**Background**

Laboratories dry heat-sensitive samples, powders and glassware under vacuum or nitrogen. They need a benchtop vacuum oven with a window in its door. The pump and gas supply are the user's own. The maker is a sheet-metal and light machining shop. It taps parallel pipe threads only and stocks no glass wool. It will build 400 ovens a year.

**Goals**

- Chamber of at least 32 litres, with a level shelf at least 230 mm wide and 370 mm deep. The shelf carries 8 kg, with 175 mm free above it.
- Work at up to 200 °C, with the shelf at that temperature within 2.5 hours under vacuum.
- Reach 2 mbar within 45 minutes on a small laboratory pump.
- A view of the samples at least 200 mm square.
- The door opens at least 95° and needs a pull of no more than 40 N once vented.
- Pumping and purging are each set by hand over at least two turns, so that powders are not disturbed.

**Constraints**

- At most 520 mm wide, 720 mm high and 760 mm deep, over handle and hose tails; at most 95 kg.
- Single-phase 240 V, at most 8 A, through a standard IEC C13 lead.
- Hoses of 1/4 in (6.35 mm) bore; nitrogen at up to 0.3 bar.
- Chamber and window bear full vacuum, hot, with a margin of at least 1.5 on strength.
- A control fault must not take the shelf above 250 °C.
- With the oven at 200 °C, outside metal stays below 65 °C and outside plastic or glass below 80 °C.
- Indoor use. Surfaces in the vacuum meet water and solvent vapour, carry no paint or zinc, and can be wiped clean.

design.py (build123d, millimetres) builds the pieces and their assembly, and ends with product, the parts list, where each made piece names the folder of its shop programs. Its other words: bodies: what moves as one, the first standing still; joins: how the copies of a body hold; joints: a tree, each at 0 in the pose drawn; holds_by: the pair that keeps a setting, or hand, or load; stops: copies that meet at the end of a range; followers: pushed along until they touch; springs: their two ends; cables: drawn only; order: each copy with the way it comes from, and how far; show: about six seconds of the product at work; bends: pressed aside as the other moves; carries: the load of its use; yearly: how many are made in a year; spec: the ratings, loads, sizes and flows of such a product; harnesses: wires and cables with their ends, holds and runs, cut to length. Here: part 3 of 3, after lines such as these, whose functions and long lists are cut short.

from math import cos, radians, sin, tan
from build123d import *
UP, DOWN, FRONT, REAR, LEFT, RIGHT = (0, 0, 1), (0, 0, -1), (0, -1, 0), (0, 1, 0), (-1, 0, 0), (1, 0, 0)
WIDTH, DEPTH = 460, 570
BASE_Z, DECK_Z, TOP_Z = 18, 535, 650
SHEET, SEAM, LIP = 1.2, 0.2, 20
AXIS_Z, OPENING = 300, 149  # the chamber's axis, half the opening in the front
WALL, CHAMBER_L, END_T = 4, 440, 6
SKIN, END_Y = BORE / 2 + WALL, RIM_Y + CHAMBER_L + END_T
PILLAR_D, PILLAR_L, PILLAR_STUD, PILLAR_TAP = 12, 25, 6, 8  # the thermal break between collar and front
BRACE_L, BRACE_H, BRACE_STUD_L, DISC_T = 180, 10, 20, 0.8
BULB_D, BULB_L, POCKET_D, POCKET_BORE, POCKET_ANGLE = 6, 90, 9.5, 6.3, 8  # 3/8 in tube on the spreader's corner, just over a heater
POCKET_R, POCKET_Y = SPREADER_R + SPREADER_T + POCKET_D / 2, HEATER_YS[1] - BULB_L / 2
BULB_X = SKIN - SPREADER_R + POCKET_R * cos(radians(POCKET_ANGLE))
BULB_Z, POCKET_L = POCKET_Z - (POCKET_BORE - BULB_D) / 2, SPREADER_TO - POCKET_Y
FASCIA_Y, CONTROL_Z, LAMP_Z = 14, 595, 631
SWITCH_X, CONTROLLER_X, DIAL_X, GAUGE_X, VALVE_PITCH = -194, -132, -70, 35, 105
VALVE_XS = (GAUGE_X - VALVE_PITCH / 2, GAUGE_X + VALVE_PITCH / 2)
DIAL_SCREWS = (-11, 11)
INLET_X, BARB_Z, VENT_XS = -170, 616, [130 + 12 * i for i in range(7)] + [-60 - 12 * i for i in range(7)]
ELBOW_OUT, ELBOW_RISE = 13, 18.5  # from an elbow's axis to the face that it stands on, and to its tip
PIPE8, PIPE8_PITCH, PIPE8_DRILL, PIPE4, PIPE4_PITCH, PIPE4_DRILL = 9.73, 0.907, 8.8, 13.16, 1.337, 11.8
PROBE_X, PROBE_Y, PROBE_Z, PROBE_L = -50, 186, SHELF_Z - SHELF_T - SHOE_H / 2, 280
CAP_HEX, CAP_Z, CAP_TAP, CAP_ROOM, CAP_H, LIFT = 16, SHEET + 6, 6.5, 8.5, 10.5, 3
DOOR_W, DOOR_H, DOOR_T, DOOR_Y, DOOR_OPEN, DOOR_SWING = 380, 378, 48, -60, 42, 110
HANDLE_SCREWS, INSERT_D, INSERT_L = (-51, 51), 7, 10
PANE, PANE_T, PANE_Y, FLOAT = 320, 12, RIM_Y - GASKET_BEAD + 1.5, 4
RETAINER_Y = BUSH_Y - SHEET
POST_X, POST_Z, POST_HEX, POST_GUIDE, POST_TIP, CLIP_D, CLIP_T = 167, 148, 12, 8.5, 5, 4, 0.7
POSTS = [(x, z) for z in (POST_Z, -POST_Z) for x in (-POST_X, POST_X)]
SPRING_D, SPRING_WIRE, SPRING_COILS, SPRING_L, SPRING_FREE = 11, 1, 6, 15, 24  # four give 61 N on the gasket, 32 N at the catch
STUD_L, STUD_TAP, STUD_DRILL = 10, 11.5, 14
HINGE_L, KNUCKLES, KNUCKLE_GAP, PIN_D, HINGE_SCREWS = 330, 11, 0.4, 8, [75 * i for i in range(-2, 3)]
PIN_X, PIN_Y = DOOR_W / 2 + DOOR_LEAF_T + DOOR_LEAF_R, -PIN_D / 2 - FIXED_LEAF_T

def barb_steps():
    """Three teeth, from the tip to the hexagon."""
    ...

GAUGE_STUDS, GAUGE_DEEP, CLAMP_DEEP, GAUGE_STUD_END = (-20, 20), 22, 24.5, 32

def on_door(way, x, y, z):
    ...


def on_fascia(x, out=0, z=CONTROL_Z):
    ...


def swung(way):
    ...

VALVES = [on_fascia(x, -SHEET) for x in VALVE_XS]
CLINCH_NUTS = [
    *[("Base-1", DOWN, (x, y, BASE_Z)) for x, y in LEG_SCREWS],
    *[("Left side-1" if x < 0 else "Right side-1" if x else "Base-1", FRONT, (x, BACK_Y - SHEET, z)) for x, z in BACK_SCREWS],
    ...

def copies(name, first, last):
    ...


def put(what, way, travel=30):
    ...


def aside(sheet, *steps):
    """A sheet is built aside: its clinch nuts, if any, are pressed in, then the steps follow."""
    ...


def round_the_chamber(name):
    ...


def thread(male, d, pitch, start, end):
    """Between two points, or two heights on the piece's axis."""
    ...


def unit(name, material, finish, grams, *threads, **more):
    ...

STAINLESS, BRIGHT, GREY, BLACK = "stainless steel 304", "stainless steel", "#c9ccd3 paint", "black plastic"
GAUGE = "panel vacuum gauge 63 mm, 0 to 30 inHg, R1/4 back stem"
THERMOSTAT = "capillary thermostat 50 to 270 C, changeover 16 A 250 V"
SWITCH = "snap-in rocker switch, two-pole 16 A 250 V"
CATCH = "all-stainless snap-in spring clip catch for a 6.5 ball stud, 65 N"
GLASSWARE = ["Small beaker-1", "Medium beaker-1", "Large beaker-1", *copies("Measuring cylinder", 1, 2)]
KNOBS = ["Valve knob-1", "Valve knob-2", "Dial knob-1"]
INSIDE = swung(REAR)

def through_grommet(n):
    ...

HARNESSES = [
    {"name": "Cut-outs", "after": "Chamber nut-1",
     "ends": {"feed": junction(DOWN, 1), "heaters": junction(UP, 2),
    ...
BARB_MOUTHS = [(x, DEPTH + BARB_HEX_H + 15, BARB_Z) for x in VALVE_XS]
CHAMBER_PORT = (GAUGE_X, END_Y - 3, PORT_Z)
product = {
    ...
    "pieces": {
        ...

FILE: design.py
        "Thermostat screw": {"bought": "ISO7045 M3x6"}, "Set screw": {"bought": "ISO4026 M4x8"},
        "Foot nut": {"bought": "CLINCH M6"}, "Clinch nut": {"bought": "CLINCH M4"}, "Earth stud": {"bought": "STUD M4x12"},
        "Panel nut": {"bought": "ISO4035 M12x1", "finish": "blackened steel"}, "Barb nut": {"bought": "ISO4035 M14x1"},
        "Thumb nut": {"bought": "DIN466 M4"}, "Shield washer": {"bought": "ISO7089 M4"}, "Post clip": {"bought": "DIN6799 4"},
        "Handle insert": unit("blind knurled mould-in insert M4 x 10", "brass C360", "brass", 2, thread(False, 4, 0.7, 0, INSERT_L - 1.5)),
        "Stem seal": {"bought": "ORING 3.5x1.5", "material": "rubber FKM"}, "Tail seal": {"bought": "ORING 7.5x1.5", "material": "rubber FKM"},
        "Rim washer": {"bought": "DIN137 M5", "material": "stainless spring steel 301", "finish": BRIGHT},
        "Block screw": {"bought": "ISO4026 M4x8", "material": STAINLESS, "finish": BRIGHT},
        "Brace washer": unit("disc spring 18 x 6.2 x 0.8, 1.3 high when free, 17-7PH", "stainless spring steel 301", BRIGHT, 1.4),
        "Pillar": unit("steatite standoff pillar 12 x 25, M4 male and female stainless ends", "ceramic steatite", "white", 9,
                       thread(False, 4, 0.7, 0, PILLAR_TAP), thread(True, 4, 0.7, PILLAR_L, PILLAR_L + PILLAR_STUD)),
        "Lock washer": unit("toothed lock washer DIN 6798 A 4.3", "stainless spring steel 301", BRIGHT, 0.2),
        "Earth tab": unit("weld tab 6.3 x 0.8", STAINLESS, BRIGHT, 1),
        "Brace stud": unit("weld stud M6 x 20, stainless", STAINLESS, BRIGHT, 4.5, thread(True, 6, 1, 1, BRACE_STUD_L)),
        **{name: unit("weld stud M4 x 10, stainless", STAINLESS, BRIGHT, 1, thread(True, 4, 0.7, 0, STUD_L)) for name in ("Chamber stud", "Ear stud", "Door stud")},
        "Foot": unit("rubber machine foot 42 x 18, M6 stud", "rubber", "black rubber", 30, thread(True, 6, 1, BASE_Z, BASE_Z + 10)),
        "Catch": unit(CATCH, STAINLESS, BRIGHT, 12),
        "Catch spring": unit(CATCH, "stainless spring steel 301", BRIGHT, 3, flexible=True),
        "Pane": unit("tempered glass pane 320 x 320 x 12, ground edges", "glass", "clear", 3070),
        "Tube fitting": unit("compression fitting, 1/4 in tube x R1/8", "stainless steel 316", BRIGHT, 28, thread(True, PIPE8, PIPE8_PITCH, 2, -6)),
        "Sensor gland": unit("bored-through compression fitting, 1/4 in x 1/8 in pipe weld end", "stainless steel 316", BRIGHT, 26),
        "Chamber elbow": unit("compression elbow, 1/4 in tube x 1/8 in pipe weld end", "stainless steel 316", BRIGHT, 36),
        "Elbow": unit("compression elbow, 1/4 in tube x R1/8", "stainless steel 316", BRIGHT, 36,
                      thread(True, PIPE8, PIPE8_PITCH, (0, 8, 0), (0, ELBOW_RISE, 0))),
        "Pipe plug": unit("pipe plug R1/8", "stainless steel 316", BRIGHT, 4, thread(True, PIPE8, PIPE8_PITCH, 0, -7)),
        "Gauge": unit(GAUGE, STAINLESS, "chrome", 130, thread(True, PIPE4, PIPE4_PITCH, -30, -43),
                      *[thread(True, 4, 0.7, (0, y, -GAUGE_DEEP), (0, y, -GAUGE_STUD_END)) for y in GAUGE_STUDS]),
        "Gauge dial": unit(GAUGE, "aluminium 5052-H32", "white paint", 5),
        "Gauge pointer": unit(GAUGE, "aluminium 5052-H32", "black paint", 0.2),
        "Gauge window": unit(GAUGE, "PC", "clear", 4),
        "Power switch": unit(SWITCH, "PA6", BLACK, 12), "Rocker": unit(SWITCH, "PA6", BLACK, 2),
        "Thermostat": unit(THERMOSTAT, "steel DC01", "zinc steel", 70, *[thread(False, 3, 0.5, (x, 0, 0), (x, 0, -7)) for x in DIAL_SCREWS]),
        "Thermostat spindle": unit(THERMOSTAT, "steel DC01", "zinc steel", 5),
        "Thermostat phial": unit("liquid-filled phial 6 x 90 on its capillary", STAINLESS, BRIGHT, 12),  # sold as part of the thermostat
        # The shelf's sensor trims the heaters' temperature, which is capped at 1.25 x the set rise over the room, and at 275 C
        "Controller": unit("cascade PID temperature controller 1/32 DIN, 240 V 4 W, two Pt100 inputs, 12 V pulse output", "PC", "#2a2a2c plastic", 110),
        # The sheath is a cantilever spring of 1.9 N/mm: free, its tip stands 1.5 higher, so the block presses on the shelf with 2.8 N
        "Sensor": unit("Pt100 sensor, stainless sheath 6.35 x 280 with its tip set 1.5 up, three-wire PTFE lead", "stainless steel 316", BRIGHT, 50),
        "Heater sensor": unit("Pt100 surface sensor with a bolting ear, three-wire mica glass lead", STAINLESS, BRIGHT, 12),
        "Relay": unit("solid-state relay 25 A 240 V, input 4 to 32 V", "PBT-GF30", BLACK, 90),
        "Lamp": unit("snap-in neon indicator lamp 8 mm, 240 V 0.3 W", "PC", "#c8321e plastic", 4),
        "Mains inlet": unit("snap-in IEC C14 mains inlet with line filter and two 8 A fuses, 250 V", "PA6", BLACK, 70),
        "Terminal block": unit("terminal block 5-pole 24 A 450 V, poles 3 and 4 bridged", "PA6", "white plastic", 30),
        "Ceramic block": unit("ceramic terminal block 5-pole 24 A 450 V", "ceramic steatite", "white", 20),
        "Wire cleat": unit("ceramic wire cleat", "ceramic steatite", "white", 8),
        "Heater": unit("steel-sheathed mica strip heater 200 x 80, 120 V 400 W, with two mica glass nickel leads", STAINLESS, BRIGHT, 400),
        "Limiter": unit("ceramic bimetal cut-out 300 C with screw terminals, 16 A 250 V", "ceramic steatite", "white", 14),
        "Thermal fuse": unit("thermal fuse 340 C in a ceramic holder with screw terminals, 10 A 250 V", "ceramic steatite", "white", 12),
        "Grommet": unit("silicone grommet for an 18 hole", "silicone", "black rubber", 2),
        "Tie mount": unit("self-adhesive cable tie mount 19 x 19", "PA6", "white plastic", 1),
        "Small beaker": unit("beaker 200 ml", "glass", "clear", 75, prop=True),
        "Medium beaker": unit("beaker 400 ml", "glass", "clear", 120, prop=True),
        "Large beaker": unit("beaker 600 ml", "glass", "clear", 165, prop=True),
        "Measuring cylinder": unit("measuring cylinder 50 ml", "glass", "clear", 80, prop=True),
    },
    "bodies": {
        "cabinet": ["Base-1"],
        "door": ["Door shell-1", "Door leaf-1", "Handle-1", "Shield-1", "Shield pad-1", "Strike-1", "Strike nut-1", "Hinge bar-2",
                 *copies("Hinge screw", 6, 10), *copies("Handle insert", 1, 2), *copies("Handle screw", 1, 2), *copies("Door stud", 1, 8),
                 *copies("Shield washer", 1, 8), *copies("Shield nut", 1, 4), *copies("Pane post", 1, 4), *copies("Pane spring", 1, 4),
                 *copies("Post clip", 1, 4), *copies("Lock washer", 12, 18)],
        "pane": ["Pane-1", *copies("Pane edging", 1, 2), *copies("Pane retainer", 1, 2), *copies("Pane bush", 1, 4)],
        "evacuate stem": ["Valve stem-1", "Stem seal-1", "Valve knob-1", "Knob hub-1", "Set screw-1"],
        "purge stem": ["Valve stem-2", "Stem seal-2", "Valve knob-2", "Knob hub-2", "Set screw-2"],
        "dial": ["Thermostat spindle-1", "Dial knob-1", "Knob hub-3", "Dial inlay-1", "Set screw-3"],
        "rocker": ["Rocker-1"],
        "pointer": ["Gauge pointer-1"],
    },
    "joins": [
        *[[side, other, "weld"] for side in ("Left side-1", "Right side-1") for other in ("Base-1", "Deck-1")],  # spot welds
        ["Front bearer-1", "Base-1", "weld"], ["Rear bearer-1", "Base-1", "weld"],  # spot welds, as on the tabs
        *[[c, f"Earth tab-{n}", "weld"] for n, c in enumerate(("Deck-1", "Hood-1", "Right side-1", "Back panel-1"), 1)],
        ["Hinge bar-1", "Right side-1", "weld"], ["Hinge bar-2", "Door shell-1", "weld"],  # TIG stitches
        *[[c, "Chamber wrap-1", "weld"] for c in ["Chamber back-1", *copies("Collar", 1, 2), *copies("Stiffener", 1, 12)]],  # TIG; the collar from behind
        ["Collar-1", "Collar-2", "weld"],
        *[[c, "Chamber back-1", "weld"] for c in ("Chamber elbow-1", "Sensor gland-1")],  # TIG, on the vacuum side
        ["Bulb pocket-1", "Heat spreader-1", "weld"],  # TIG, along both sides of the phial
        *[["Chamber wrap-1", c, "weld"] for c in copies("Brace stud", 1, 20)],  # stud welds
        *[[f"Heater brace-{brace}", f"Ear stud-{n}", "weld"] for n, brace in enumerate((2, 2, 4), 1)],
        *[["Chamber back-1", c, "weld"] for c in copies("Chamber stud", 1, 8)],
        *[["Door shell-1", c, "weld"] for c in copies("Door stud", 1, 8)],
        *[[f"Foot nut-{n}", c, "press"] for n, c in enumerate(["Front bearer-1"] * 2 + ["Rear bearer-1"] * 2, 1)],  # self-clinching
        *[[f"Clinch nut-{n}", sheet, "press"] for n, (sheet, way, at) in enumerate(CLINCH_NUTS, 1)],
        *[[f"Earth stud-{n}", c, "press"] for n, c in enumerate(["Deck-1"] * 3 + ["Fascia-1", "Rear plate-1"], 1)],
        *[["Handle-1", c, "overmould"] for c in copies("Handle insert", 1, 2)],
        *[[f"Pane edging-{n}", c, "press"] for n in (1, 2) for c in ("Pane-1", f"Pane retainer-{n}")],
        *[[f"Pane bush-{n}", f"Pane retainer-{(n + 1) // 2}", "press"] for n in range(1, 5)],
        ["Gasket-1", "Chamber wrap-1", "press"],  # pushed on by hand
        *[[c, "Fascia-1", "snap"] for c in ("Power switch-1", "Controller-1", "Lamp-1", "Lamp-2")],
        *[[c, "Deck-1", "snap"] for c in copies("Grommet", 1, 3)],
        ["Mains inlet-1", "Rear plate-1", "snap"], ["Catch-1", "Left side-1", "snap"],
        ["Hinge pin-1", "Cabinet leaf-1", "crimp"],  # the knuckles are curled a little open and closed on the pin
        ["Thermostat phial-1", "Bulb pocket-1", "rests"],  # pushed in to a mark on its capillary, whose bend keeps it there
        ["Sensor-1", "Sensor gland-1", "crimp"],  # here and on the tubes, a nut swages two ferrules and can be undone
        *[["Chamber tube-1", c, "crimp"] for c in ("Chamber elbow-1", "Elbow-3")],
        *[[f"Barb tube-{n}", c, "crimp"] for n in (1, 2) for c in (f"Elbow-{n}", f"Tube fitting-{n}")],
        *[[c, f"Knob hub-{n}", "overmould"] for n, c in enumerate(KNOBS, 1)],
        ["Dial inlay-1", "Dial knob-1", "glue"], ["Shield pad-1", "Door shell-1", "glue"],
        *[[c, "Deck-1", "glue"] for c in copies("Tie mount", 1, 4)],
        *[[c, under, "rests"] for c in ("Side batt-1", "Side batt-2", "Floor batt-1") for under in ("Front bearer-1", "Rear bearer-1")],
        ["Rear batt-1", "Rear bearer-1", "rests"], ["Leg batt-1", "Rear bearer-1", "rests"],
        ["Floor batt-2", "Floor batt-1", "rests"], *[["Top batt-1", c, "rests"] for c in copies("Stiffener", 1, 3)],
        ["Shelf-1", "Chamber wrap-1", "rests"], *[[c, "Shelf-1", "rests"] for c in GLASSWARE],
    ],
    "joints": [
        {"name": "door", "type": "hinge", "on": "cabinet", "moves": "door", "at": [PIN_X, PIN_Y, AXIS_Z], "axis": UP,
         "range": [-DOOR_OPEN, DOOR_SWING - DOOR_OPEN], "holds_by": "hand"},  # free when open; the catch holds it shut
        {"name": "float", "type": "slide", "on": "door", "moves": "pane", "at": on_door(FRONT, POST_X, RETAINER_Y, POST_Z).position,
         "axis": swung(FRONT), "range": [0, FLOAT]},
        *[{"name": name, "type": "screw", "on": "cabinet", "moves": f"{name} stem", "at": at.position, "axis": FRONT, "pitch": 1,
           "range": [0, 360 * LIFT], "holds_by": [f"Stem seal-{n}", f"Valve body-{n}"]} for n, name, at in zip((1, 2), ("evacuate", "purge"), VALVES)],
        {"name": "limit", "type": "hinge", "on": "cabinet", "moves": "dial", "at": on_fascia(DIAL_X).position, "axis": REAR,
         "range": [0, 320], "holds_by": ["Thermostat spindle-1", "Thermostat-1"]},
        {"name": "power", "type": "hinge", "on": "cabinet", "moves": "rocker", "at": on_fascia(SWITCH_X).position, "axis": LEFT,
         "range": [0, 18], "holds_by": ["Rocker-1", "Power switch-1"]},
        {"name": "gauge", "type": "hinge", "on": "cabinet", "moves": "pointer", "at": on_fascia(GAUGE_X).position, "axis": FRONT,
         "range": [0, 270], "holds_by": "load"},  # the vacuum turns it against the gauge's tube
    ],
    "stops": [
        {"joint": "door", "at": -DOOR_OPEN, "between": ["Pane-1", "Gasket-1"]},  # a sprung stop, with 2.5 of float left
        {"joint": "door", "at": DOOR_SWING - DOOR_OPEN, "between": ["Door leaf-1", "Right side-1"]},
        {"joint": "float", "at": 0, "between": ["Pane bush-1", "Post clip-1"]},
        {"joint": "float", "at": FLOAT, "between": ["Pane bush-1", "Pane post-1"]},
        *[{"joint": name, "at": at, "between": [f"Valve stem-{n}", f"{stop}-{n}"]}
          for n, name in ((1, "evacuate"), (2, "purge")) for at, stop in ((0, "Valve body"), (360 * LIFT, "Valve cap"))],
    ],
    "followers": [{"joint": "float", "between": ["Pane-1", "Gasket-1"], "toward": -1}],
    "bends": [["Catch spring-1", "Strike-1"]],
    "springs": [{"copy": f"Pane spring-{n}", "from": ["door", on_door(REAR, x, RETAINER_Y - SPRING_L, z).position],
                 "to": ["pane", on_door(REAR, x, RETAINER_Y, z).position]} for n, (x, z) in enumerate(POSTS, 1)],
    "order": [
        aside("Base-1"), {"put": ["@base"]},
        aside("Front bearer-1", put(copies("Foot nut", 1, 2), UP)), put("@front bearer", UP, 200),
        aside("Rear bearer-1", put(copies("Foot nut", 3, 4), UP)), put("@rear bearer", UP, 200),
        aside("Left side-1"), put("@left side", LEFT, 100),
        aside("Right side-1", put("Hinge bar-1", REAR), put("Earth tab-3", FRONT)), put("@right side", RIGHT, 100),
        aside("Deck-1", put(copies("Earth stud", 1, 3), DOWN), put("Earth tab-1", UP)), put("@deck", UP, 100),  # then it is coated
        put(copies("Foot", 1, 4), DOWN), put(["Catch-1", "Catch spring-1"], FRONT), put(copies("Grommet", 1, 3) + copies("Tie mount", 1, 4), UP),
        {"put": ["Front batt-1"], "path": [[0, 40, 0], [0, 0, 9], [0, DEPTH, 0]]},
        {"put": ["Side batt-1"], "path": [[30, 0, 0], [0, 0, 10], [0, DEPTH, 0]]},
        {"put": ["Side batt-2"], "path": [[-30, 0, 0], [0, 0, 10], [0, DEPTH, 0]]},
        *[{"put": [c], "path": [[0, 0, 30], [0, DEPTH, 0]]} for c in copies("Floor batt", 1, 2)],
        aside("Chamber back-1", put(["Chamber elbow-1", "Sensor gland-1"], REAR)),
        aside("Heat spreader-1", put("Bulb pocket-1", RIGHT)),
        aside("Heater brace-2", put(copies("Ear stud", 1, 2), LEFT)), aside("Heater brace-4", put("Ear stud-3", RIGHT)),
        {"group": "chamber", "steps": [
            {"put": ["Chamber wrap-1"]}, put("@chamber back", REAR), put("Collar-1", (1, 0, 1), 260), put("Collar-2", (-1, 0, -1), 260),
            *[put(copies("Stiffener", 3 * n + 1, 3 * n + 3), way) for n, way in enumerate((UP, RIGHT, DOWN, LEFT))],
            *round_the_chamber("Brace stud"), put(copies("Chamber stud", 1, 8), REAR),
            put("@heat spreader", RIGHT, 180), put("Heat spreader-2", RIGHT, 180), put(copies("Heat spreader", 3, 4), LEFT, 180),
            put(copies("Heater", 1, 2), LEFT), put("Heater brace-1", LEFT), put("@heater brace-2", LEFT),
            put(copies("Heater", 3, 4), RIGHT), put("Heater brace-3", RIGHT), put("@heater brace-4", RIGHT),
            *round_the_chamber("Brace washer"), *round_the_chamber("Brace nut"),  # with anti-seize
            put(["Thermal fuse-1", "Limiter-1"], LEFT), put(copies("Ear nut", 1, 2), LEFT), put("Heater sensor-1", RIGHT), put("Ear nut-3", RIGHT),
            put(["Ceramic block-1", *copies("Wire cleat", 1, 3)], REAR), put(copies("Chamber nut", 1, 5), REAR),
            put("Sensor-1", REAR, PROBE_L + 10), put("Sensor block-1", FRONT, PROBE_L), {"put": ["Block screw-1"], "path": [[20, 0, 0], [0, -PROBE_L, 0]]},
            put(copies("Pillar", 1, 16), FRONT, 60)]},
        put("@chamber", REAR, 600), put("Brow plate-1", FRONT), put(copies("Rim washer", 1, 16), FRONT),
        put(copies("Brow screw", 1, 6) + copies("Rim screw", 1, 10), FRONT),
        {"put": ["Chamber leg-1"], "path": [[0, 50, 0], [0, 0, 30], [0, 100, 0]]},
        put(copies("Chamber nut", 6, 7), REAR), put(copies("Leg screw", 1, 2), UP), put("Top batt-1", REAR, DEPTH),
        {"put": ["Leg batt-1"], "path": [[0, 0, 30], [0, 150, 0]]},
        aside("Manifold-1", put("Pipe plug-1", LEFT), put("Pipe plug-2", RIGHT), put("Elbow-3", REAR)),
        # Each tube is swaged into its elbow in the vice; valve, elbow and tube go in and come out as one
        *[{"group": f"valve {n}", "steps": [
            {"put": [f"Valve body-{n}"]}, put(f"Elbow-{n}", DOWN), put(f"Barb tube-{n}", REAR), put(f"Tail seal-{n}", REAR)]} for n in (1, 2)],
        *[{"group": f"stem {n}", "steps": [{"put": [f"Valve stem-{n}"]}, put(f"Stem seal-{n}", REAR)]} for n in (1, 2)],
        *[{"group": f"knob {n}", "steps": [{"put": [f"Knob hub-{n}"]}, put(c, FRONT)]} for n, c in enumerate(KNOBS, 1)],  # moulded on
        aside(
            "Fascia-1", put("Earth stud-4", DOWN), put("Gauge clamp-1", REAR, 60), put("@valve 1", REAR, 80), put("@valve 2", REAR, 80),
            {"put": ["@manifold"], "path": [[0, 30, 0], [0, 0, 80]]}, put(copies("Panel nut", 1, 2), FRONT),  # tightened once the gauge is in
            put(["Gauge-1", "Gauge dial-1", "Gauge pointer-1", "Gauge window-1"], FRONT, 60),  # screwed tight and upright into the sliding manifold
            {"put": copies("Thumb nut", 1, 2), "path": [[0, 12, 0], [25, 0, 0], [0, 70, 0]]},
            put("@stem 1", FRONT, 50), put("@stem 2", FRONT, 50),
            put(copies("Valve cap", 1, 2), FRONT), put("@knob 1", FRONT), put("@knob 2", FRONT),
            put(["Thermostat-1", "Thermostat spindle-1"], REAR, 80), put(copies("Thermostat screw", 1, 2), FRONT),
            put("@knob 3", FRONT), put("Dial inlay-1", FRONT), put(copies("Set screw", 1, 3), DOWN),
            put(["Power switch-1", "Rocker-1"], FRONT), put(["Controller-1", "Lamp-1", "Lamp-2"], FRONT, 110)),
        put("Heat sink-1", UP), put("Relay-1", UP, 60), put(copies("Relay screw", 1, 2), UP, 60),
        put("@fascia", UP), put(copies("Deck screw", 1, 3), UP), put("Terminal block-1", UP), put(copies("Deck screw", 7, 8), UP), put("Chamber tube-1", UP, 220),
        put("Thermostat phial-1", REAR, 360),  # it comes on the thermostat's capillary, down through the grommet
        aside("Rear plate-1", put("Earth stud-5", DOWN), put(["Hose barb-1", "Hose barb-2", "Mains inlet-1"], REAR, 60),
              put(copies("Barb nut", 1, 2), FRONT), put(copies("Tube fitting", 1, 2), FRONT)),
        put("@rear plate", REAR, 60), put(copies("Deck screw", 4, 6), UP),
        *[step for name in ("Lock washer", "Earth nut") for step in (
            put(copies(name, 1, 3), UP, 130), {"put": [f"{name}-4"], "path": [[0, 0, 15], [0, 70, 0], [0, 0, 120]]},
            {"put": [f"{name}-5"], "path": [[0, 0, 15], [0, -70, 0], [0, 0, 120]]}, put(f"{name}-6", REAR, 150))],
        aside("Batt bracket-1"), aside("Batt bracket-2"),
        *[{"put": [group], "path": [[x, 0, 0], [0, 100, 0]]} for group, x in (("@batt bracket", 30), ("@batt bracket-2", -30))],
        put("Bracket screw-1", LEFT), put("Bracket screw-2", RIGHT),
        {"put": ["Rear batt-1"], "path": [[0, 0, 19], [0, 100, 0]]},
        aside("Back panel-1", put("Earth tab-4", FRONT)), put("@back panel", REAR), put(copies("Back screw", 1, 7), REAR),
        aside("Hood-1", put("Earth tab-2", DOWN)), put("@hood", UP, 130), put(copies("Hood screw", 1, 4), LEFT),
        put(copies("Hood screw", 5, 8), RIGHT), put(copies("Hood screw", 9, 10), UP), put(copies("Hood screw", 11, 12), REAR),
        put("Gasket-1", FRONT), {"put": ["Shelf-1"], "path": [[0, 0, 5], [0, -CHAMBER_L, 0]]},
        {"put": GLASSWARE, "path": [[0, 0, 5], [0, -CHAMBER_L, 0]]},
        {"group": "hinge", "steps": [{"put": ["Cabinet leaf-1"]}, put("Door leaf-1", FRONT), put("Hinge pin-1", UP, HINGE_L + 10)]},
        put("@hinge", FRONT), put(copies("Lock washer", 7, 11), FRONT), put(copies("Hinge screw", 1, 5), FRONT),
        aside("Pane retainer-1", put(copies("Pane bush", 1, 2), INSIDE)), aside("Pane retainer-2", put(copies("Pane bush", 3, 4), INSIDE)),
        {"group": "pane", "steps": [
            {"put": ["Pane-1"]}, put("Pane edging-1", UP), put("Pane edging-2", DOWN), put("@pane retainer", UP), put("@pane retainer-2", DOWN)]},
        {"group": "door", "steps": [
            {"put": ["Door shell-1"]}, {"put": ["Hinge bar-2"], "path": [swung(LEFT) * 30, INSIDE * 60]},
            put(copies("Door stud", 1, 8), INSIDE, 60),
            {"group": "handle", "steps": [{"put": copies("Handle insert", 1, 2)}, put("Handle-1", swung(FRONT))]},  # moulded on
            put("@handle", swung(FRONT)), put("Strike-1", INSIDE),
            {"put": ["Strike nut-1"], "path": [INSIDE * -12, swung(RIGHT) * 25, INSIDE * 40]},
            *[put(what, INSIDE, 60) for what in (
                copies("Lock washer", 17, 18), copies("Handle screw", 1, 2), "Shield pad-1", copies("Shield washer", 1, 4), "Shield-1",
                copies("Shield washer", 5, 8), copies("Shield nut", 1, 4), copies("Pane post", 1, 4),  # the posts with thread lock
                copies("Pane spring", 1, 4), "@pane")],
            put(copies("Post clip", 1, 2), DOWN), put(copies("Post clip", 3, 4), UP)]},
        put("@door", swung(FRONT), 80), put(copies("Lock washer", 12, 16), swung(RIGHT)), put(copies("Hinge screw", 6, 10), swung(RIGHT)),
    ],
    "show": [
        {"move": {"door": -DOOR_OPEN}, "seconds": 1}, {"move": {"evacuate": 720, "gauge": 260}, "seconds": 1.2},
        {"move": {"evacuate": 0, "limit": 220, "power": 18}, "seconds": 1}, {"light": True, "seconds": 0.8},
        {"move": {"purge": 720, "gauge": 0, "power": 0}, "seconds": 1.2}, {"move": {"door": 50}, "seconds": 1.3},
    ],
    "carries": [{"on": ["Shelf-1"], "newtons": 100}],
    "harnesses": HARNESSES,
    "cables": [{"d": 1.2, "finish": BRIGHT, "through": [  # the thermostat's capillary, a stiff liquid-filled tube
        ["cabinet", (DIAL_X + 10, FASCIA_Y + SHEET + 32, CONTROL_Z - 12), REAR], ["cabinet", (-45, 200, 600), REAR],
        ["cabinet", (-44, 430, 580), REAR], *[["cabinet", (x + 2.5, y, z), DOWN] for x, y, z in through_grommet(2)],
        ["cabinet", (40, 488, 440), RIGHT], ["cabinet", (BULB_X, END_Y, BULB_Z), FRONT],
        ["cabinet", (BULB_X, POCKET_Y + BULB_L, BULB_Z), FRONT]]}],
    "spec": {
        "volts": 240, "watts": 1600, "grams": 82000, "range_c": [30, 220], "bake_c": 220, "mbar": 1, "meets": ["air", "N2", "water vapour"],
        "hot": {c: 300 for c in copies("Heater", 1, 4)},  # where the limiter on their brace opens; the controller keeps them to 275
        "mates": [[c, "hose barb 1/4", (x, DEPTH + barb_steps()[0][1], BARB_Z), REAR] for c, x in zip(copies("Hose barb", 1, 2), VALVE_XS)],
        "vacuum": ["Chamber wrap-1", "Chamber back-1", "Gasket-1", "Pane-1", "Shelf-1", "Sensor-1", "Chamber tube-1", "Manifold-1",
                   "Sensor gland-1", "Sensor block-1", "Block screw-1", "Gauge-1", "Chamber elbow-1", *copies("Elbow", 1, 3),
                   *[f"{name}-{n}" for n in (1, 2)
                     for name in ("Valve body", "Valve stem", "Stem seal", "Tail seal", "Pipe plug", "Tube fitting", "Barb tube", "Hose barb")]],
        "loads": [{"in": "Chamber wrap-1", "bar": -1.01}, {"joint": "door", "newtons": 100}],
        # The air's 1 bar is suction by the pump
        "flows": [{"of": "air", "bar": 1, "in": CHAMBER_PORT, "out": BARB_MOUTHS[0], "open": {"evacuate": 360 * LIFT}, "shut": {"evacuate": 0}},
                  {"of": "nitrogen", "bar": 0.34, "in": BARB_MOUTHS[1], "out": CHAMBER_PORT, "open": {"purge": 360 * LIFT}, "shut": {"purge": 0}}],
    },
}
